Hand-over after the visit to the mould shop

They want a hydraulic expansion chuck for 12 mm tools on their HSK-A63 machining centres. Shrink-fit holders reach where they need to cut, but every tool change ties up the heating station. We would sell 2,000 a year.

**What it fits**
- Spindle: HSK-A63 to DIN 69893-1, 63 mm flange, automatic tool changer, 18 kN drawbar pull, coolant tube to DIN 69895.
- Data chip in the flange: 10 mm across, 4.5 mm thick.
- Tools: plain 12 h6 shanks to DIN 6535 HA, 45 mm long.
- Outline ahead of the flange: as the shrink-fit holders to DIN 69882-8 in their collision files. That is 90 mm from spindle face to nose, 24 mm across at the nose, widening 4.5 degrees a side to 32 mm. A small root fillet is allowed.

**What it must do**
- Clamp and release by hand with a hex key: at most 10 N m and four turns. The grip must not depend on who turns the key.
- Hold 45 N m on the smallest h6 shank, with the holder anywhere from 20 to 45 °C.
- Take 1.2 kN sideways at the nose.
- Run out no more than 0.005 mm close to the nose.
- Meet balance grade G2.5 at 20,000 rpm.
- Let the setter shift the tool's length by at least 8 mm, from the spindle end, with the tool in place.
- Pass coolant to the tool at 70 bar through a clear bore of at least 3.5 mm.
- Weigh no more than 1.1 kg, because the changer's magazine is nearly full.

The shop won't refill or bleed anything. The holder lives in water-based coolant and chips.

# The design

**What the outline leaves for the oil**

The shank takes 12 mm of a 24 mm nose. That leaves 6 mm a side for a wall that moves, the oil, and a wall that doesn't. The hard case for grip is the smallest shank in the largest bore at 20 °C, because warm oil presses harder. The hard case for strength is 45 °C.

The bore is ground to 12.003 to 12.008 mm, so an h6 shank has 0.003 to 0.019 mm of play. The sleeve must close that play before it grips.

**A thin sleeve in a thick neck**

The sleeve sits in a 16 mm seat. It has two thin zones, each 13.5 mm long with a 0.8 mm wall, whose centres are 16.5 mm apart so that the shank is held against tilting. A groove in each takes the film off the shank.

At 114 MPa of oil and 0.019 mm of play, closing costs 210,000 × 0.019 / 12.8 = 312 MPa of hoop stress. The grip left is (114 × 6.8 − 312 × 0.8) / 6 = 88 MPa. With friction 0.12 and 24.2 mm of gripping length, that holds 58 N m. The stiff zone ends take a share, so I estimate 52 N m. A 1.5 mm wall at the same pressure would leave 45 N m before that share is taken, and would fail.

Rubber seals round a loose sleeve would need play, and the 1.2 kN side force would then move the sleeve. I braze it instead. The lands are 6 mm long at the front, 22 mm behind the zones and 7 mm at the tail. At 45 °C the oil nears 150 MPa and pushes each end of the chambers with 150 × π × (8² − 6.8²) = 8.4 kN. The front seam, 5 mm long without its filler groove, carries 33 MPa on average. Peeling at its edge is worse, so a round groove in the seat, 1.5 mm deep, eases each outer end of the chambers.

**Where a 32 mm pressure unit fits**

Screw, piston, stroke and one spare turn need 32.1 mm in line. A radial bore from the flange slot's floor to the coolant thread has only 26.5 − 9.2 = 17.3 mm. The unit therefore lies as a chord through the flange, 16 mm from the axis and 18 mm ahead of the spindle face. This leaves about 3 mm of steel to the coolant thread and to the cavity. The screw's oval mouth just fits in the 16 mm slot.

The root of the gripper groove lies 27.5 mm from the axis, and a gripper that strikes a screw above it could drop the holder. The screw is therefore 12 mm long; at 17 mm it would stand about 2 mm above the root when released. A 4 mm pin at the edge of its well stops it one turn further back, still 0.3 mm below the root. At 45 °C the oil needs 25 × 1.1 / 119 × 4 = 0.9 mm of that turn's 1.5 mm to let go of the tool. Turning back against the pin with 10 N m shears it with at most 16.4 kN / 25.1 mm² = 650 MPa, which hardened 100Cr6 bears.

A 2 mm link bore slants from the chip pocket through the cylinder's end to a feed groove round the sleeve. Two channels lead the oil on to the zones. A second bore, from the other slot, is for filling. Both keep 3 mm to the neck's fillet.

**Piston size: torque against turns**

The circuit holds about 2.4 ml. A 7 mm piston moving 4 mm displaces 154 mm³. About 130 mm³ of that compresses the oil: 130 / 2,400 × 2,200 MPa gives about 119 MPa. I expect 114 to 123 MPa, depending on the shank, and size for 125 MPa.

The force is 125 × 38.5 = 4.8 kN. On an M10 x 1.5 screw with friction 0.12, the lever of lead, thread and tip adds up to 1.08 mm, so the key needs 5.2 N m. A 10 mm piston would need 10.6 N m. A 5 mm piston would need 7.8 mm of stroke, or over five turns. This one takes 2.7.

The piston's nose bottoms on the cylinder's flat floor. That fixes the displaced volume, so the grip doesn't depend on the hand. The thread's 3 degree lead angle holds by friction, and the oil pushes the piston back on release.

A polyurethane seal, 7.6 mm free in the 7 mm bore, closes the piston. A PEEK ring behind it bridges the 0.03 mm of play.

**Length and coolant through one axis**

A hollow M10 x 1 screw in the sleeve's tail stops the shank. Its 4.1 mm bore is the narrowest place for coolant. It has a 4 mm socket in each end, and the rear one is reached through the 8 mm bore of the coolant tube. A polyurethane pellet rubs in the thread and keeps the setting.

The tube floats by 0.2 mm in an M18 x 1 nut. An O-ring seals its flange against the sleeve's tail.

**Materials and making at 2,000 a year**

- **Body:** turned from 20MnCr5 bar, which gives a hard taper over a tough core. Forging dies would serve few pieces. All oil bores are straight drillings.
- **Sleeve:** turned from 42CrMo4, brazed, then hardened with the body. The bore is ground true to the taper last, so brazing distortion doesn't reach the tool.
- **Piston and stop pin:** 100Cr6, hardened and ground.
- **Clamping screw, length stop and coolant nut:** turned from 42CrMo4.
- **Coolant tube:** turned from 420 stainless, hardened and ground.
- **Small pieces:** the seal is moulded, the backup ring turned, and the pellet cut from cord.
- **Bought:** a 3 mm ball, an M4 x 5 set screw, an 11 x 2 O-ring and a 5 mm key that slips at 8 N m, which isn't in the model yet.

**Order of assembly**

1. Braze sleeve and plug into the body with copper, nose down in a vacuum furnace.
2. Test for leaks, harden, blacken, grind and flush.
3. Put backup ring and seal on the piston, push it in and add the clamping screw, then glue in the stop pin from the flange's front. The 7.6 mm seal passes the thread's 8.5 mm core, and a cone leads it into the cylinder.
4. Fill with oil under vacuum. Close with ball and set screw, then pour resin over them.
5. Screw in the length stop from the nose, and nut, tube and O-ring from the rear.
6. Clamp a test pin, check runout and fine-balance with the data chip in.

**Check against the brief**

- **Spindle and outline:** met in nominal size, with a 48.01 mm taper of 1:9.98, a 63 mm flange, and 90 mm to a 24 mm nose that widens 4.5 degrees a side to 32 mm; the neck has a 2 mm root fillet.
- **Data chip:** met. The pocket is 5 mm deep in the middle and 4.6 mm at its sides, so a square-edged chip lies 0.1 mm below the round rim there. In a pocket 0.3 mm shallower it would stand 0.2 mm out.
- **Key:** met, with 5.2 N m at 20 °C, 6.2 N m at 45 °C, and 2.7 turns, or 3.7 from the stop pin.
- **Same grip from any hand:** met by the fixed stop, once the screw is turned until the key slips: at 8 N m, against the 6.2 N m needed to get there.
- **Holding 45 N m:** to be tested; the estimate is 52 N m at 20 °C.
- **Side force:** met for the neck and the spindle joint; the brazes' fatigue is to be tested. At the neck's root, 1,200 × 64 / 3,016 = 25 MPa. The moment at the spindle face is 108 N m; the face would start to lift near 18 kN × 13.2 mm = 238 N m if it took the whole pull; 108 N m needs only 8.2 kN of it there.
- **Runout 0.005 mm:** to be tested on every piece.
- **Balance:** to be tested on every piece. The limit is 2.5 / 2,094 × 920 = 1.1 g mm; I estimate 0.4 to 0.9 with the chip pocket empty, depending on the stop's angle. Each gram of data chip adds about 29 g mm, which the fine-balancing must take out.
- **Length setting:** met. The stop travels 10 mm, of which a 45 mm shank uses 9.
- **Coolant:** the 4.1 mm bore meets the target; sealing at 70 bar is to be tested.
- **Mass:** met. About 117 cm³ of steel at 7.85 g makes 920 g.
- **No refilling:** the circuit is sealed; its life is to be tested.
- **Coolant and chips:** not shown. The clamping screw's well is open to both, so its cover or grease, and a polyurethane that water doesn't break down, must be chosen before release.

**Trade-offs and open points**

- Each degree adds about 11 bar, so the oil reaches about 150 MPa at 45 °C. Taken as a tube of 19 and 25.3 mm, the neck at the front relief groove then sees 540 MPa of hoop stress. With the oil's 150 MPa on the same wall that counts as 690 MPa, near the yield of a 20MnCr5 core. The groove's true stress must be worked out, and the groove made shallower or the pressure cut if it yields. The groove and the braze edges need a fatigue test.
- Below 20 °C the grip falls, to an estimated 39 N m at 5 °C.
- The chuck must never be clamped empty, because the shank supports the thin wall. This stays open: the body needs a warning mark, and the shop must be asked if that is enough.
- At 36 mm of insertion, the last 1.2 mm of the rear zone has no shank under it.
- The stop pin is glued in for good, so a worn clamping screw can't be changed.
- Turning on to 10 N m at the stop presses the nose on its floor with up to 9.3 kN / 13.9 mm² = 670 MPa, less the oil's share. A 5 mm key that slips at 8 N m therefore comes in the box, and keeps this to 8 / 10 × 670 = 540 MPa.

design.py (build123d, millimetres) builds the pieces and their assembly, and ends with product, the parts list, where each made piece names the folder of its shop programs. Its other words: bodies: what moves as one, the first standing still; joins: how the copies of a body hold; joints: a tree, each at 0 in the pose drawn; holds_by: the pair that keeps a setting, or hand, or load; stops: copies that meet at the end of a range; followers: pushed along until they touch; order: each copy with the way it comes from, and how far; show: about six seconds of the product at work; stands: false if it is held, hung or bolted down; mounted: what a wall, door or bench holds; comes_out: pulls right out; part_of: the larger machine; in_place: wound, tied or threaded where it sits; yearly: how many are made in a year; spec: the ratings, loads, sizes and flows of such a product; fills: oil, gas, sand, potting or vacuum in a vessel, not drawn; tolerances: datums, sizes and fits that matter, by piece.

FILE: design.py
"""Slim hydraulic expansion chuck, HSK-A63, 12 mm bore. Each piece lies along its own z."""
from math import ceil, cos, pi, radians, sqrt, tan

from build123d import *


EDGE, CORNER, CHAMFER = 0.3, 0.5, 0.6  # broken edges, inside corners, lead-ins
HSS_POINT = 118

# Shank: HSK-A63, DIN 69893-1; z = 0 is the face that meets the spindle
TAPER_D, GAUGE_Z, TAPER_RATIO, TAPER_L, TAPER_EDGE = 48.01, -6.3, 9.98, 32, 0.8
RELIEF_W, RELIEF_DEEP, RELIEF_FACE, RELIEF_CORNER = 2, 0.3, 0.1, 0.4  # grinding relief
MOUTH_D, UNDERCUT_D, UNDERCUT_END, CAVITY_Z, CAVITY_CORNER = 34, 40, -3, 10, 0.8  # cavity
SHOULDER_D, SHOULDER_Z, SHOULDER_ANGLE, SHOULDER_ROOT = 37, -18.13, 30, 1.2  # the drawbar's jaws pull here
DRIVE_W, DRIVE_CORNER, FLARE_R, FLARE_AT = 12.54, 1, 12, 28.4
DRIVE_DEEP = {-1: 6, 1: 10}  # by side
CROSS_D, CROSS_Z, CROSS_SINK = 7.5, -9, 8.8
FLANGE_D, FLANGE_L = 63, 26
VEE_Z, VEE_W, VEE_ANGLE, ROOT_D, ROOT_W, ROOT_CORNER = 18, 6.75, 60, 55, 3.75, 1
SLOT_W, SLOT_FLOOR, SLOT_END = {-1: 16, 1: 18}, 26.5, 5
BEVEL_TIP, BEVEL_IN, BEVEL_APART = 26.6, 0.8, 3.6  # cones that bevel the groove's run-outs into the slots
NOTCH_AT, NOTCH_R = 20, 5
CHIP_D, CHIP_Z, CHIP_FLOOR = 10, 7, 26.5
BALANCE_D, RECESS_OFF, RECESS_FLOOR = 8, 2.7, 30.5  # the shallow balancing recess lies parallel to the clamping screw
BALANCE = {296: 6.57, 326: 7.44}  # depth by angle, for the filled and clamped chuck

# Neck: the shrink-fit outline of DIN 69882-8
LENGTH, NOSE_D, NECK_D, NECK_ANGLE, NECK_FILLET = 90, 24, 32, 4.5, 2
RINGS, RING_Z, RING_PITCH, RING_R, RING_DEEP = 3, 59.8, 3.7, 1.25, 0.5

# Sleeve: takes shanks to DIN 6535 HA, 12 h6, with 0.003 to 0.019 of play
SHANK_D, SHANK_PLAY, BORE_BAND, BORE_EDGE, COLLAR_T, NOSE_EDGE = 12, 0.003, 0.005, 0.4, 1.2, 0.8
BORE_L, BORE_RELIEF_D, BORE_RELIEF_W = 46, 12.4, 2
DIRT_D, DIRT_W = 12.3, 0.8  # grooves that take the film off the shank
SEAT_D, BRAZE_PLAY, LAND_L = 16, 0.04, 6  # the seat runs right through, so only the collar locates the sleeve
FILLER_W, FILLER_DEEP, FILLER_AT = 1, 0.6, (1, 13, 19)  # grooves for rings of 0.5 copper wire, from the tail
WALL, OIL_GAP, ZONE_L, BAND_L = 0.8, 0.2, 13.5, 3
FEED_AT, FEED_R, CHANNEL_DEEP = 8, 1, 0.8  # a ring groove and two channels lead the oil through rear land and band
EASE_W, EASE_DEEP = 2, 1.5  # round grooves in the seat keep the peeling load off the brazes' edges

# Length stop: a key turns it from either end; a pellet rubs in its thread and keeps the setting
STOP_D, FINE_PITCH, STOP_L, STOP_TRAVEL, STOP_BORE, STOP_KEY = 10, 1, 20.5, 10, 4.1, 4
PELLET_D, PELLET_L, PELLET_Z, PELLET_HOLE, PELLET_DEEP = 3, 2, 7.5, 2.8, 2.1  # free size; the thread's crests bite into it

# Pressure unit: a chord through the flange; places along it count from the point nearest the axis
CHORD_Z, CHORD_OFF, CHORD_ANGLE = 18, 16, 35
SCREW_D, SCREW_PITCH, SCREW_AT, SCREW_EDGE, SCREW_WELL_D = 10, 1.5, -17, 1.2, 11  # crests drawn plain
KEY_AF, KEY_PLAY, KEY_SINK = 5, 0.05, 0.5  # sockets as in ISO 4026, for keys to ISO 2936
SCREW_L, DOG_D, DOG_L, KEY_DEEP, PILOT_D, PILOT_DEEP = 12, 6, 4.5, 5, 5.1, 6  # the socket is blind
PIN_D, PIN_L = 4, 15  # this pin keeps the screw from backing out
THREAD_FROM, STROKE, CYLINDER_D, CYLINDER_END = -14, 4, 7, 13
LEAD_AT, LEAD_D, LEAD_ANGLE = -3, 7.9, 60  # this cone leads the seal in
CYLINDER_DRILL, CYLINDER_FLOOR = 6.6, 13.6  # the piston's nose stops on the flat floor
PISTON_PLAY, PISTON_L, STEM_D, PISTON_NOSE_D = 0.03, 5, 3.5, 4.8
SEAL_D, SEAL_L = 7.6, 2.5  # 95 Shore A; free size
BACKUP_BORE, BACKUP_T = 5, 1  # under pressure the ring spreads and shuts the piston's play

# Oil bores: a plugged link from the cylinder to the sleeve, and the fill bore in the wide slot
OIL_D, LINK_Z, LINK_ANGLE, LINK_L = 2, 11, 45, 28
PLUG_D, PLUG_L, PLUG_SEAT, PLUG_EDGE = 3, 4, 5, 0.15
FILL_Z, FILL_ANGLE, FILL_L, WELL_D, WELL_DEEP, COVER_T = 13, 40, 25.5, 5, 4.6, 2
GRUB_D, GRUB_PITCH, GRUB_L, GRUB_KEY, GRUB_KEY_DEEP, BALL_D = 4, 0.7, 5, 2, 2, 3

# Coolant tube: DIN 69895, M18 x 1; its ring lies against the nut's wall, where the coolant presses it
NUT_D, NUT_FLOOR, NUT_RELIEF_D, NUT_RELIEF_W = 18, 21.5, 18.4, 2
TUBE_D, TUBE_BORE, TUBE_L, TUBE_LEAD, TUBE_FLANGE_D, TUBE_FLANGE_T = 12, 8, 35, 2, 14.8, 2
ORING_D, ORING_CORD, ORING_ROOM, SPIGOT_D, SPIGOT_L, TUBE_PLAY = 11, 2, 1.6, 10, 1.3, 0.2  # the ring at its free size
NUT_SLOT_W, NUT_SLOT_DEEP = 3, 2

FLANGE_R, NECK_END = FLANGE_D / 2, LENGTH - COLLAR_T
CONE_Z = LENGTH - (NECK_D - NOSE_D) / 2 / tan(radians(NECK_ANGLE))
VEE_FOOT = FLANGE_R - (VEE_W - ROOT_W) / 2 / tan(radians(VEE_ANGLE / 2))
RING_ZS = [RING_Z + i * RING_PITCH for i in range(RINGS)]
BORE_D, SEAT_Z = SHANK_D + SHANK_PLAY, NUT_FLOOR
SLEEVE_L, COLLAR_Z = LENGTH - SEAT_Z, NECK_END - SEAT_Z
BORE_FLOOR, STOP_Z = SLEEVE_L - BORE_L, LENGTH - BORE_L - STOP_L
LAND_R, GAP_R, THIN_R = (SEAT_D - BRAZE_PLAY) / 2, SEAT_D / 2 - OIL_GAP, SHANK_D / 2 + WALL
FRONT_ZONE = COLLAR_Z - LAND_L - ZONE_L
REAR_ZONE = FRONT_ZONE - BAND_L - ZONE_L
FILLER_ZS = [*FILLER_AT, COLLAR_Z - FILLER_W]
DIRT_ZS = [REAR_ZONE + ZONE_L / 2, FRONT_ZONE + ZONE_L / 2]
EASE_ZS = [SEAT_Z + REAR_ZONE + EASE_W / 2, SEAT_Z + FRONT_ZONE + ZONE_L - EASE_W / 2]
CHANNEL_END = FRONT_ZONE + FEED_R
THREAD_L, PISTON_AT, PISTON_R = SCREW_L - DOG_L, SCREW_AT + SCREW_L, (CYLINDER_D - PISTON_PLAY) / 2
SEAL_Z, PISTON_END = PISTON_L + BACKUP_T, CYLINDER_FLOOR - STROKE - PISTON_AT
SCREW_SOCKET, STOP_SOCKET = KEY_AF + KEY_PLAY, STOP_KEY + KEY_PLAY
WELL_LONG = SCREW_WELL_D / cos(radians(CHORD_ANGLE))
STEP_R = (BACKUP_BORE - PISTON_PLAY) / 2
TAP_END = LEAD_AT - 1.5 * SCREW_PITCH
# One turn behind its released place, the screw's outer chamfer meets the pin
PIN_AT = SCREW_AT - SCREW_PITCH + SCREW_EDGE / 2 - PIN_D / sqrt(8)
PIN_OFF = CHORD_OFF - (SCREW_D - SCREW_EDGE) / 2 - PIN_D / sqrt(8)
PLUG_R = (PLUG_D - BRAZE_PLAY) / 2
BALL_AT = WELL_DEEP + GRUB_L + BALL_D / 2
BALL_SEAT = BALL_AT + sqrt(BALL_D**2 - OIL_D**2) / 2
GRUB_CORE = GRUB_D - GRUB_PITCH
GRUB_CORE_END = BALL_SEAT - (GRUB_CORE - OIL_D) / 2 / tan(radians(HSS_POINT / 2))
GRUB_TAP_END = WELL_DEEP + GRUB_L + 2 * GRUB_PITCH
NUT_L, NUT_THREAD_END = NUT_FLOOR - CAVITY_Z, NUT_FLOOR - NUT_RELIEF_W
NUT_BORE, NUT_POCKET_D, NUT_POCKET = TUBE_D + TUBE_PLAY, TUBE_FLANGE_D + TUBE_PLAY, TUBE_FLANGE_T + ORING_ROOM

SIDES = {1: Rot(), -1: Rot(0, 0, 180)}

# Each bore's z points into the body
CHORD = Rot(0, 0, CHORD_ANGLE) * Pos(0, CHORD_OFF, CHORD_Z) * Rot(0, 90, 0)
RECESS = Rot(0, 0, CHORD_ANGLE) * Pos(0, RECESS_OFF, CHIP_Z) * Rot(0, 90, 0)
LINK = Pos(0, CHIP_FLOOR, LINK_Z) * Rot(90 - LINK_ANGLE, 0, 0)
FILL = Pos(SLOT_FLOOR, 0, FILL_Z) * Rot(0, FILL_ANGLE - 90, 0)
PIN = Rot(0, 0, CHORD_ANGLE) * Pos(PIN_AT, PIN_OFF, FLANGE_L) * Rot(180, 0, 0)

# On the length stop: the floor of the pellet's hole, z outward
PELLET_SEAT = Pos(STOP_D / 2 - PELLET_DEEP, 0, PELLET_Z) * Rot(0, 90, 0)


def on_rim(angle):
    return Rot(0, 0, angle) * Pos(FLANGE_R, 0, CHIP_Z) * Rot(0, -90, 0)


def taper_r(z):
    return (TAPER_D + (z - GAUGE_Z) / TAPER_RATIO) / 2


def neck_r(z):
    return NOSE_D / 2 + (LENGTH - z) * tan(radians(NECK_ANGLE))


def shoulder_z(d):
    return SHOULDER_Z + (d - SHOULDER_D) / 2 * tan(radians(SHOULDER_ANGLE))


def well_y(x):
    """Where the clamping screw's axis passes a plane at the distance x from the chuck's axis."""
    return CHORD_OFF / cos(radians(CHORD_ANGLE)) - x * tan(radians(CHORD_ANGLE))


def point_l(d, angle=140):
    """The length of a drill's point, or of a cone that narrows by d."""
    return d / 2 / tan(radians(angle / 2))


def rod(d, length, edge):
    """The outline of a cylinder with chamfered ends."""
    return [(d / 2 - edge, 0), (d / 2, edge), (d / 2, length - edge), (d / 2 - edge, length)]


# Turned outlines as (radius, z)
TAPER = [(taper_r(-TAPER_L) - TAPER_EDGE, -TAPER_L), (taper_r(TAPER_EDGE - TAPER_L), TAPER_EDGE - TAPER_L),
         (taper_r(-RELIEF_W), -RELIEF_W)]
RELIEF_R = taper_r(-RELIEF_W) - RELIEF_DEEP
RELIEF = [(RELIEF_R, -RELIEF_W / 2), (RELIEF_R, RELIEF_FACE), (RELIEF_R + RELIEF_W / 2, RELIEF_FACE), (RELIEF_R + RELIEF_W, 0)]
FLANGE = rod(FLANGE_D, FLANGE_L, EDGE)
VEE = [(FLANGE_R, VEE_Z - VEE_W / 2), (VEE_FOOT, VEE_Z - ROOT_W / 2), (ROOT_D / 2, VEE_Z - ROOT_W / 2),
       (ROOT_D / 2, VEE_Z + ROOT_W / 2), (VEE_FOOT, VEE_Z + ROOT_W / 2), (FLANGE_R, VEE_Z + VEE_W / 2)]
NECK = [(NECK_D / 2, FLANGE_L), (NECK_D / 2, CONE_Z), (neck_r(NECK_END), NECK_END)]
MOUTH = [(MOUTH_D / 2 + TAPER_EDGE, -TAPER_L), (MOUTH_D / 2, TAPER_EDGE - TAPER_L)]
UNDERCUT = [(MOUTH_D / 2, shoulder_z(MOUTH_D)), (UNDERCUT_D / 2, shoulder_z(UNDERCUT_D)),
            (UNDERCUT_D / 2, UNDERCUT_END), (MOUTH_D / 2, 0)]
TAIL = [(LAND_R - EDGE, 0), (LAND_R, EDGE)]
COLLAR = [(LAND_R, COLLAR_Z), (neck_r(NECK_END), COLLAR_Z), (NOSE_D / 2, SLEEVE_L - NOSE_EDGE), (NOSE_D / 2 - NOSE_EDGE, SLEEVE_L)]
SCREW = [*rod(SCREW_D, THREAD_L, SCREW_EDGE), (DOG_D / 2, THREAD_L), *rod(DOG_D, SCREW_L, EDGE)[2:]]
PISTON = [(PISTON_R - EDGE, 0), (PISTON_R, EDGE), (PISTON_R, PISTON_L), (STEP_R, PISTON_L), (STEP_R, SEAL_Z), (STEM_D / 2, SEAL_Z),
          (STEM_D / 2, SEAL_Z + SEAL_L), (PISTON_NOSE_D / 2, SEAL_Z + SEAL_L), *rod(PISTON_NOSE_D, PISTON_END, EDGE)[2:]]
PLUG = [(PLUG_R, 0), (PLUG_R, PLUG_L - PLUG_EDGE), (PLUG_R - PLUG_EDGE, PLUG_L)]
TUBE = [(TUBE_D / 2 - CHAMFER, -TUBE_L), (TUBE_D / 2, TUBE_LEAD - TUBE_L), (TUBE_D / 2, -TUBE_FLANGE_T),
        (TUBE_FLANGE_D / 2, -TUBE_FLANGE_T), (TUBE_FLANGE_D / 2, 0), (SPIGOT_D / 2, 0), (SPIGOT_D / 2, SPIGOT_L)]
STOP, NUT = rod(STOP_D, STOP_L, CHAMFER), rod(NUT_D, NUT_L, CHAMFER)


def turned(outline, bore=0):
    """An outline revolved about z, closed at the axis or at a through bore."""
    with BuildPart() as part:
        with BuildSketch(Plane.XZ):
            Polygon((bore / 2, outline[0][1]), *outline, (bore / 2, outline[-1][1]), align=None)
        revolve(axis=Axis.Z)
    return part.part


def stepped_hole(start, *steps, tip=0):
    """The room of a hole along z: each step is (diameter, where it ends), and tip is the drill's point."""
    with BuildPart() as hole:
        with BuildSketch(Plane.XZ):
            starts = [start] + [end for _, end in steps]
            outline = [(d / 2, z) for (d, end), begin in zip(steps, starts) for z in (begin, end)]
            Polygon((0, start), *outline, (0, starts[-1] + tip), align=None)
        revolve(axis=Axis.Z)
    return hole.part


def open_slot(width):
    """The room of a slot in the flange: its floor faces +x, and it runs from its round end toward the nose."""
    with BuildPart() as slot:
        with BuildSketch(Plane.YZ):
            SlotOverall(2 * FLANGE_L, width, rotation=90, align=(Align.MIN, Align.CENTER))
        extrude(amount=FLANGE_R)
        fillet(slot.faces().sort_by(Axis.X)[0].edges(), CORNER)
    return slot.part


def drive_slot(deep):
    """The room of a drive slot on the +x side: parallel flanks that flare toward the taper."""
    with BuildPart() as slot:
        with BuildSketch(Plane.XY.offset(-TAPER_L)):
            Rectangle(FLARE_AT, DRIVE_W, align=(Align.MIN, Align.CENTER))
            with Locations((FLARE_AT, 0)):
                Circle(FLARE_R)
        extrude(amount=deep)
        fillet(slot.faces().sort_by(Axis.Z)[-1].edges(), DRIVE_CORNER)
    return slot.part


def make_body():
    with BuildPart() as body:
        with BuildSketch(Plane.XZ) as section:
            Polygon((0, -TAPER_L), *TAPER, *RELIEF, *FLANGE[:2], (FLANGE_R, FLANGE_L), *NECK, (0, NECK_END), align=None)
            for corner, radius in ((RELIEF[1], RELIEF_CORNER), (NECK[0], NECK_FILLET)):
                fillet(section.vertices().sort_by_distance(corner)[0], radius)
            with Locations([(neck_r(z) + RING_R - RING_DEEP, z) for z in RING_ZS]):
                Circle(RING_R, mode=Mode.SUBTRACT)
        revolve(axis=Axis.Z)

        # For the tool changer: two slots and the orientation notch, chamfered all round, and the gripper groove
        for side, turn in SIDES.items():
            add(turn * Pos(SLOT_FLOOR, 0, SLOT_END) * open_slot(SLOT_W[side]), mode=Mode.SUBTRACT)
        add(SIDES[-1] * Pos(NOTCH_AT, NOTCH_AT + NOTCH_R, SLOT_END) * open_slot(2 * NOTCH_R), mode=Mode.SUBTRACT)
        rim, front = (body.faces().sort_by_distance(spot)[0] for spot in ((0, FLANGE_R, VEE_Z), (0, SLOT_FLOOR, FLANGE_L)))
        chamfer(front.outer_wire().edges() + [edge for edge in rim.edges() if edge.bounding_box().min.Z > SLOT_END / 2], EDGE)
        with BuildSketch(Plane.XZ) as groove:
            Polygon(*VEE, (FLANGE_D, VEE_Z), align=None)
            fillet(groove.vertices().group_by(Axis.X)[0], ROOT_CORNER)
        revolve(axis=Axis.Z, mode=Mode.SUBTRACT)
        for side, turn in SIDES.items():
            with Locations(turn * Pos(BEVEL_TIP, 0, VEE_Z) * Rot(0, 90, 0)), GridLocations(BEVEL_APART, SLOT_W[side] - 2 * BEVEL_IN, 2, 2):
                Cone(0, VEE_W / 2, point_l(VEE_W, VEE_ANGLE), align=(Align.CENTER, Align.CENTER, Align.MIN), mode=Mode.SUBTRACT)

        # Cavity, coolant thread and the sleeve's seat
        with BuildSketch(Plane.XZ) as cavity:
            Polygon((0, -TAPER_L), *MOUTH, *UNDERCUT, (MOUTH_D / 2, CAVITY_Z), (0, CAVITY_Z), align=None)
            for corner, radius in ((UNDERCUT[1], SHOULDER_ROOT), (UNDERCUT[2], SHOULDER_ROOT), ((MOUTH_D / 2, CAVITY_Z), CAVITY_CORNER)):
                fillet(cavity.vertices().sort_by_distance(corner)[0], radius)
        revolve(axis=Axis.Z, mode=Mode.SUBTRACT)
        add(stepped_hole(CAVITY_Z, (NUT_D, NUT_THREAD_END), (NUT_RELIEF_D, NUT_FLOOR), (SEAT_D, NECK_END)), mode=Mode.SUBTRACT)
        with BuildSketch(Plane.XZ), Locations([(SEAT_D / 2, z) for z in EASE_ZS]):
            SlotOverall(2 * EASE_DEEP, EASE_W)
        revolve(axis=Axis.Z, mode=Mode.SUBTRACT)

        # On each side: drive slot, and cross hole for manual clamping
        for side, turn in SIDES.items():
            add(turn * drive_slot(DRIVE_DEEP[side]), mode=Mode.SUBTRACT)
            with Locations(turn * Pos(taper_r(CROSS_Z), 0, CROSS_Z) * Rot(0, 90, 0)):
                CounterSinkHole(CROSS_D / 2, CROSS_SINK / 2, MOUTH_D / 2, 90)

        # Data chip pocket and balancing holes
        add(on_rim(90) * stepped_hole(0, (CHIP_D, FLANGE_R - CHIP_FLOOR)), mode=Mode.SUBTRACT)
        add(RECESS * stepped_hole(-FLANGE_D, (BALANCE_D, -RECESS_FLOOR), tip=point_l(BALANCE_D, HSS_POINT)), mode=Mode.SUBTRACT)
        for angle, depth in BALANCE.items():
            add(on_rim(angle) * stepped_hole(0, (BALANCE_D, depth), tip=point_l(BALANCE_D, HSS_POINT)), mode=Mode.SUBTRACT)

        # The screw's well and thread, the cylinder with its cone, and the chamfer round the well's oval mouth
        add(CHORD * stepped_hole(-FLANGE_R, (SCREW_WELL_D, THREAD_FROM), (SCREW_D, TAP_END), (SCREW_D - SCREW_PITCH, LEAD_AT),
                                 (CYLINDER_D, CYLINDER_END), (CYLINDER_DRILL, CYLINDER_FLOOR)), mode=Mode.SUBTRACT)
        add(CHORD * turned([(LEAD_D / 2, LEAD_AT), (CYLINDER_D / 2, LEAD_AT + point_l(LEAD_D - CYLINDER_D, LEAD_ANGLE))]),
            mode=Mode.SUBTRACT)
        for wider in (-EDGE / 2, 1.5 * EDGE):
            x = SLOT_FLOOR - EDGE + wider
            with BuildSketch(Plane.YZ.offset(-x)), Locations((well_y(x), CHORD_Z)):
                Ellipse(WELL_LONG / 2 + wider, SCREW_WELL_D / 2 + wider)
        loft(mode=Mode.SUBTRACT)

        # The stop pin's hole, from the flange's front through the edge of the well
        add(PIN * stepped_hole(0, (PIN_D, PIN_L), tip=point_l(PIN_D, HSS_POINT)), mode=Mode.SUBTRACT)

        # Link and fill bore, both open into the sleeve's feed groove
        for place, start, d, end in ((LINK, -PLUG_D, PLUG_D, PLUG_SEAT), (LINK, 0, OIL_D, LINK_L), (FILL, -WELL_D, WELL_D, WELL_DEEP),
                                     (FILL, 0, GRUB_CORE, GRUB_CORE_END), (FILL, 0, OIL_D, FILL_L)):
            add(place * stepped_hole(start, (d, end), tip=point_l(d, HSS_POINT)), mode=Mode.SUBTRACT)
        add(FILL * stepped_hole(0, (GRUB_D, GRUB_TAP_END)), mode=Mode.SUBTRACT)
    return body.part


def make_sleeve():
    """Two thin zones grip the tool; brazed lands carry them at both ends, the rear one from the tail right up to them."""
    with BuildPart() as sleeve:
        with BuildSketch(Plane.XZ):
            Polygon((STOP_D / 2, 0), *TAIL, *COLLAR, (STOP_D / 2, SLEEVE_L), align=None)
            with Locations((THIN_R, REAR_ZONE), (THIN_R, FRONT_ZONE)):
                RectangleRounded(LAND_R, ZONE_L, CORNER, align=Align.MIN, mode=Mode.SUBTRACT)
            with Locations((GAP_R, REAR_ZONE + ZONE_L)):
                Rectangle(LAND_R, BAND_L, align=Align.MIN, mode=Mode.SUBTRACT)
            with Locations([(LAND_R - FILLER_DEEP, z) for z in FILLER_ZS]):
                Rectangle(FILLER_DEEP, FILLER_W, align=Align.MIN, mode=Mode.SUBTRACT)
            with Locations((LAND_R, FEED_AT)):
                Circle(FEED_R, mode=Mode.SUBTRACT)
        revolve(axis=Axis.Z)
        with BuildSketch(Plane.XY.offset(FEED_AT)), PolarLocations(LAND_R - CHANNEL_DEEP + FEED_R, 2):
            Circle(FEED_R)
        extrude(amount=CHANNEL_END - FEED_AT, mode=Mode.SUBTRACT)

        add(stepped_hole(BORE_FLOOR, (BORE_RELIEF_D, BORE_FLOOR + BORE_RELIEF_W), (BORE_D, SLEEVE_L)), mode=Mode.SUBTRACT)
        chamfer(sleeve.edges().group_by(Axis.Z)[-1].sort_by(SortBy.RADIUS)[0], BORE_EDGE)
        with Locations([(0, 0, z) for z in DIRT_ZS]):
            Cylinder(DIRT_D / 2, DIRT_W, mode=Mode.SUBTRACT)
    return sleeve.part


def make_clamping_screw():
    with BuildPart() as screw:
        add(turned(SCREW))
        add(stepped_hole(0, (PILOT_D, PILOT_DEEP), tip=point_l(PILOT_D)), mode=Mode.SUBTRACT)
        chamfer(screw.edges().group_by(Axis.Z)[0].sort_by(SortBy.RADIUS)[0], KEY_SINK)
        with BuildSketch():
            RegularPolygon(SCREW_SOCKET / 2, 6, major_radius=False)
        extrude(amount=KEY_DEEP, mode=Mode.SUBTRACT)
    return screw.part


def make_length_stop():
    with BuildPart() as stop:
        add(turned(STOP, STOP_BORE))
        with BuildSketch(Plane.XY, Plane.XY.offset(STOP_L - KEY_DEEP)):
            RegularPolygon(STOP_SOCKET / 2, 6, major_radius=False)
        extrude(amount=KEY_DEEP, mode=Mode.SUBTRACT)
        add(PELLET_SEAT * stepped_hole(0, (PELLET_HOLE, STOP_D / 2)), mode=Mode.SUBTRACT)
    return stop.part


def make_friction_pellet():
    with BuildPart() as pellet:
        with BuildSketch():
            Circle(PELLET_D / 2)
        extrude(amount=PELLET_L)
    return pellet.part


def make_piston():
    with BuildPart() as piston:
        add(turned(PISTON))
        stem = piston.faces().filter_by(GeomType.CYLINDER).sort_by(lambda face: face.radius)[0]
        fillet(stem.edges().filter_by(GeomType.CIRCLE).sort_by(Axis.Z)[0], CORNER)
    return piston.part


def make_piston_seal():
    with BuildPart() as seal:
        with BuildSketch():
            Circle(SEAL_D / 2)
            Circle(STEM_D / 2, mode=Mode.SUBTRACT)
        extrude(amount=SEAL_L)
        chamfer(seal.edges().group_by(Axis.Z)[-1].sort_by(SortBy.RADIUS)[-1], CHAMFER)
        fillet(seal.edges().group_by(Axis.Z)[0].sort_by(SortBy.RADIUS)[0], CORNER)
    return seal.part


def make_backup_ring():
    with BuildPart() as ring:
        with BuildSketch():
            Circle(PISTON_R)
            Circle(BACKUP_BORE / 2, mode=Mode.SUBTRACT)
        extrude(amount=BACKUP_T)
    return ring.part


def make_stop_pin():
    return turned(rod(PIN_D, PIN_L, EDGE))


def make_plug():
    return turned(PLUG)


def make_tamper_cover():
    with BuildPart() as cover:
        with BuildSketch():
            Circle(WELL_D / 2)
        extrude(amount=COVER_T)
    return cover.part


def make_coolant_tube():
    return turned(TUBE, TUBE_BORE)


def make_coolant_nut():
    with BuildPart() as nut:
        add(turned(NUT, NUT_BORE))
        with Locations((0, 0, NUT_L)):
            Hole(NUT_POCKET_D / 2, NUT_POCKET)
        with BuildSketch(), PolarLocations(NUT_D / 2, 4):  # slots for the tube key
            Rectangle(NUT_D / 2, NUT_SLOT_W)
        extrude(amount=NUT_SLOT_DEEP, mode=Mode.SUBTRACT)
    return nut.part


def make_fill_screw():
    with BuildPart() as screw:
        add(turned([(GRUB_D / 2, 0), (GRUB_D / 2, CHAMFER - GRUB_L), (GRUB_D / 2 - CHAMFER, -GRUB_L)]))
        with BuildSketch():
            RegularPolygon(GRUB_KEY / 2, 6, major_radius=False)
        extrude(amount=-GRUB_KEY_DEEP, mode=Mode.SUBTRACT)
    return screw.part


def make_fill_ball():
    with BuildPart() as ball:
        Sphere(BALL_D / 2)
    return ball.part


def make_coolant_ring():
    with BuildPart() as ring:
        Torus((ORING_D + ORING_CORD) / 2, ORING_CORD / 2)
    return ring.part


CHUCK = Pos(0, 0, FLANGE_R) * Plane.YZ.location
WELL_FLOOR = FILL * Pos(0, 0, WELL_DEEP) * Rot(180, 0, 0)

if __name__ == "__main__":
    assembly = Compound(children=[
        CHUCK * make_body(),  # Body-1
        CHUCK * Pos(0, 0, SEAT_Z) * make_sleeve(),  # Sleeve-1
        CHUCK * LINK * Pos(0, 0, PLUG_SEAT - PLUG_L) * make_plug(),  # Plug-1
        CHUCK * CHORD * Pos(0, 0, SCREW_AT) * make_clamping_screw(),  # Clamping screw-1
        CHUCK * PIN * make_stop_pin(),  # Stop pin-1
        CHUCK * CHORD * Pos(0, 0, PISTON_AT) * make_piston(),  # Piston-1
        CHUCK * CHORD * Pos(0, 0, PISTON_AT + PISTON_L) * make_backup_ring(),  # Backup ring-1
        CHUCK * CHORD * Pos(0, 0, PISTON_AT + SEAL_Z) * make_piston_seal(),  # Piston seal-1
        CHUCK * FILL * Pos(0, 0, BALL_AT) * make_fill_ball(),  # Fill ball-1
        CHUCK * WELL_FLOOR * make_fill_screw(),  # Fill screw-1
        CHUCK * WELL_FLOOR * make_tamper_cover(),  # Tamper cover-1
        CHUCK * Pos(0, 0, STOP_Z) * make_length_stop(),  # Length stop-1
        CHUCK * Pos(0, 0, STOP_Z) * PELLET_SEAT * make_friction_pellet(),  # Friction pellet-1
        CHUCK * Pos(0, 0, NUT_FLOOR - ORING_ROOM) * make_coolant_tube(),  # Coolant tube-1
        CHUCK * Pos(0, 0, NUT_FLOOR - ORING_ROOM / 2) * make_coolant_ring(),  # Coolant ring-1
        CHUCK * Pos(0, 0, CAVITY_Z) * make_coolant_nut(),  # Coolant nut-1
    ])


def at(place, z=0):
    """A point on the z axis of a place in the chuck, in the product's coordinates."""
    return list((CHUCK * place * Pos(0, 0, z)).position)


def way(place, sign=1):
    return list(Plane(CHUCK * place).z_dir * sign)


AXIS = Pos()
CLAMP_TURN, STOP_TURN = 360 * STROKE / SCREW_PITCH, 360 * STOP_TRAVEL / FINE_PITCH
CLAMP_BACK = -360  # it meets the stop pin
STOP_OUT = 360 * ceil(STOP_L / FINE_PITCH)  # off its thread; only STOP_TRAVEL is for use
STOP_BACK = 360 * (NUT_FLOOR - ORING_ROOM + SPIGOT_L - STOP_Z) / FINE_PITCH  # it meets the coolant tube
OIL_BAR, COOLANT_BAR = 1250, 80  # the oil's most at the screw's stop, at 20 C

product = {
    "name": "HSK-A63 slim hydraulic expansion chuck, 12 mm",
    "yearly": 2000,
    "pieces": {
        # Taper and spindle face are ground bright after blackening
        "Body": {"folder": "body", "material": "case-hardening steel 20MnCr5", "finish": "blackened steel"},
        "Sleeve": {"folder": "sleeve", "material": "alloy steel 42CrMo4", "finish": "ground steel"},
        "Plug": {"folder": "plug", "material": "mild steel S235", "finish": "blackened steel"},
        "Clamping screw": {"folder": "clamping_screw", "material": "alloy steel 42CrMo4", "finish": "blackened steel"},
        "Piston": {"folder": "piston", "material": "bearing steel 100Cr6", "finish": "ground steel"},
        "Stop pin": {"folder": "stop_pin", "material": "bearing steel 100Cr6", "finish": "ground steel"},
        "Piston seal": {"folder": "piston_seal", "material": "rubber PU", "finish": "black rubber"},
        "Backup ring": {"folder": "backup_ring", "material": "PEEK", "finish": "#c8b89a plastic"},
        "Tamper cover": {"folder": "tamper_cover", "material": "cast epoxy", "finish": "dark grey plastic"},
        "Length stop": {"folder": "length_stop", "material": "alloy steel 42CrMo4", "finish": "blackened steel"},
        "Friction pellet": {"folder": "friction_pellet", "material": "rubber PU", "finish": "black rubber"},
        "Coolant tube": {"folder": "coolant_tube", "material": "stainless steel 420", "finish": "ground steel"},
        "Coolant nut": {"folder": "coolant_nut", "material": "alloy steel 42CrMo4", "finish": "blackened steel"},
        "Fill ball": {"bought": f"BALL {BALL_D}"},
        "Fill screw": {"bought": f"ISO4026 M{GRUB_D}x{GRUB_L}"},
        "Coolant ring": {"bought": f"ORING {ORING_D}x{ORING_CORD}", "material": "rubber NBR"},
    },
    "bodies": {"chuck": ["Body-1"], "screw": ["Clamping screw-1"], "piston": ["Piston-1", "Backup ring-1", "Piston seal-1"],
               "stop": ["Length stop-1", "Friction pellet-1"]},
    "joins": [["Sleeve-1", "Body-1", "braze"], ["Plug-1", "Body-1", "braze"],  # copper filler, nose down in a vacuum furnace
              ["Piston seal-1", "Piston-1", "snap"], ["Friction pellet-1", "Length stop-1", "press"],
              ["Tamper cover-1", "Body-1", "glue"], ["Stop pin-1", "Body-1", "glue"]],
    "joints": [
        {"name": "clamp", "type": "screw", "on": "chuck", "moves": "screw", "at": at(CHORD, SCREW_AT), "axis": way(CHORD),
         "pitch": SCREW_PITCH, "range": [CLAMP_BACK, CLAMP_TURN]},
        {"name": "piston", "type": "slide", "on": "chuck", "moves": "piston", "at": at(CHORD), "axis": way(CHORD),
         "range": [0, STROKE], "holds_by": "load"},
        {"name": "length", "type": "screw", "on": "chuck", "moves": "stop", "at": at(AXIS, STOP_Z), "axis": way(AXIS),
         "pitch": FINE_PITCH, "range": [STOP_BACK, STOP_OUT], "comes_out": True, "holds_by": ["Friction pellet-1", "Sleeve-1"]},
    ],
    "stops": [{"joint": "piston", "at": STROKE, "between": ["Piston-1", "Body-1"]},
              {"joint": "clamp", "at": CLAMP_BACK, "between": ["Clamping screw-1", "Stop pin-1"]},
              {"joint": "length", "at": STOP_BACK, "between": ["Length stop-1", "Coolant tube-1"]}],
    # The oil pushes the piston back against the screw, and keeps it at 0 once the pressure is gone.
    "followers": [{"joint": "piston", "between": ["Piston-1", "Clamping screw-1"], "toward": -1}],
    "order": [
        {"group": "brazed", "steps": [{"put": ["Body-1"]}, {"put": ["Sleeve-1"], "from": way(AXIS), "travel": 70},
                                      {"put": ["Plug-1"], "from": way(LINK, -1), "travel": 20}]},
        {"put": ["@brazed"]},
        {"group": "piston", "steps": [{"put": ["Piston-1"]}, {"put": ["Backup ring-1"], "from": way(CHORD), "travel": 12},
                                      {"put": ["Piston seal-1"], "from": way(CHORD), "travel": 12}]},
        {"put": ["@piston"], "from": way(CHORD, -1), "travel": 40},
        {"put": ["Clamping screw-1"], "from": way(CHORD, -1), "travel": 30},
        {"put": ["Stop pin-1"], "from": way(PIN, -1), "travel": 20},
        {"put": ["Fill ball-1"], "from": way(FILL, -1), "travel": 30},  # after filling with oil under vacuum
        {"put": ["Fill screw-1"], "from": way(FILL, -1), "travel": 25},
        {"put": ["Tamper cover-1"], "in_place": "poured"},
        {"group": "stop", "steps": [{"put": ["Length stop-1"]}, {"put": ["Friction pellet-1"], "from": way(PELLET_SEAT), "travel": 5}]},
        {"put": ["@stop"], "from": way(AXIS), "travel": 70},
        {"group": "tube", "steps": [{"put": ["Coolant nut-1"]}, {"put": ["Coolant tube-1"], "from": way(AXIS), "travel": 40},
                                    {"put": ["Coolant ring-1"], "from": way(AXIS), "travel": 6}]},
        {"put": ["@tube"], "from": way(AXIS, -1), "travel": 60},
    ],
    "show": [{"move": {"length": STOP_TURN}, "seconds": 1.5}, {"move": {"clamp": CLAMP_TURN}, "seconds": 2.5},
             {"move": {"clamp": 0}, "seconds": 2}],
    "stands": False, "mounted": ["Body-1"], "part_of": "machining centre",
    "fills": [{"in": "Body-1", "of": "mineral oil", "litres": 0.0024}],
    # The tool bore keeps its band over its whole length
    "tolerances": {"Sleeve": {"features": [{"at": [0, 0, COLLAR_Z - LAND_L / 2], "d": BORE_D, "size": [0, BORE_BAND]}]}},
    "spec": {
        "size": [TAPER_L + LENGTH, FLANGE_D, FLANGE_D], "grams": 920,
        "mates": [["Body-1", "HSK-A63 holder"], ["Sleeve-1", "bore for a 12 h6 plain shank"]],
        "work": [{"drive": "clamp", "by": "hand", "out": "piston", "travel": STROKE,
                  "newtons": round(OIL_BAR / 10 * pi * CYLINDER_D**2 / 4)}],
        "loads": [{"in": "Body-1", "bar": OIL_BAR}, {"joint": "clamp", "newton_metres": 10},
                  {"on": "Sleeve-1", "newtons": 1500, "way": [0, 0, -1], "at": at(AXIS, LENGTH)}],
        "flows": [{"of": "hydraulic oil", "bar": OIL_BAR, "in": at(CHORD, CYLINDER_END - 2),
                   "out": at(Pos((THIN_R + LAND_R) / 2, 0, 0), SEAT_Z + FRONT_ZONE + ZONE_L / 2)},
                  {"of": "water-based coolant", "bar": COOLANT_BAR, "in": at(AXIS, NUT_FLOOR - TUBE_L), "out": at(AXIS, NECK_END), "bore": 4}],
    },
}
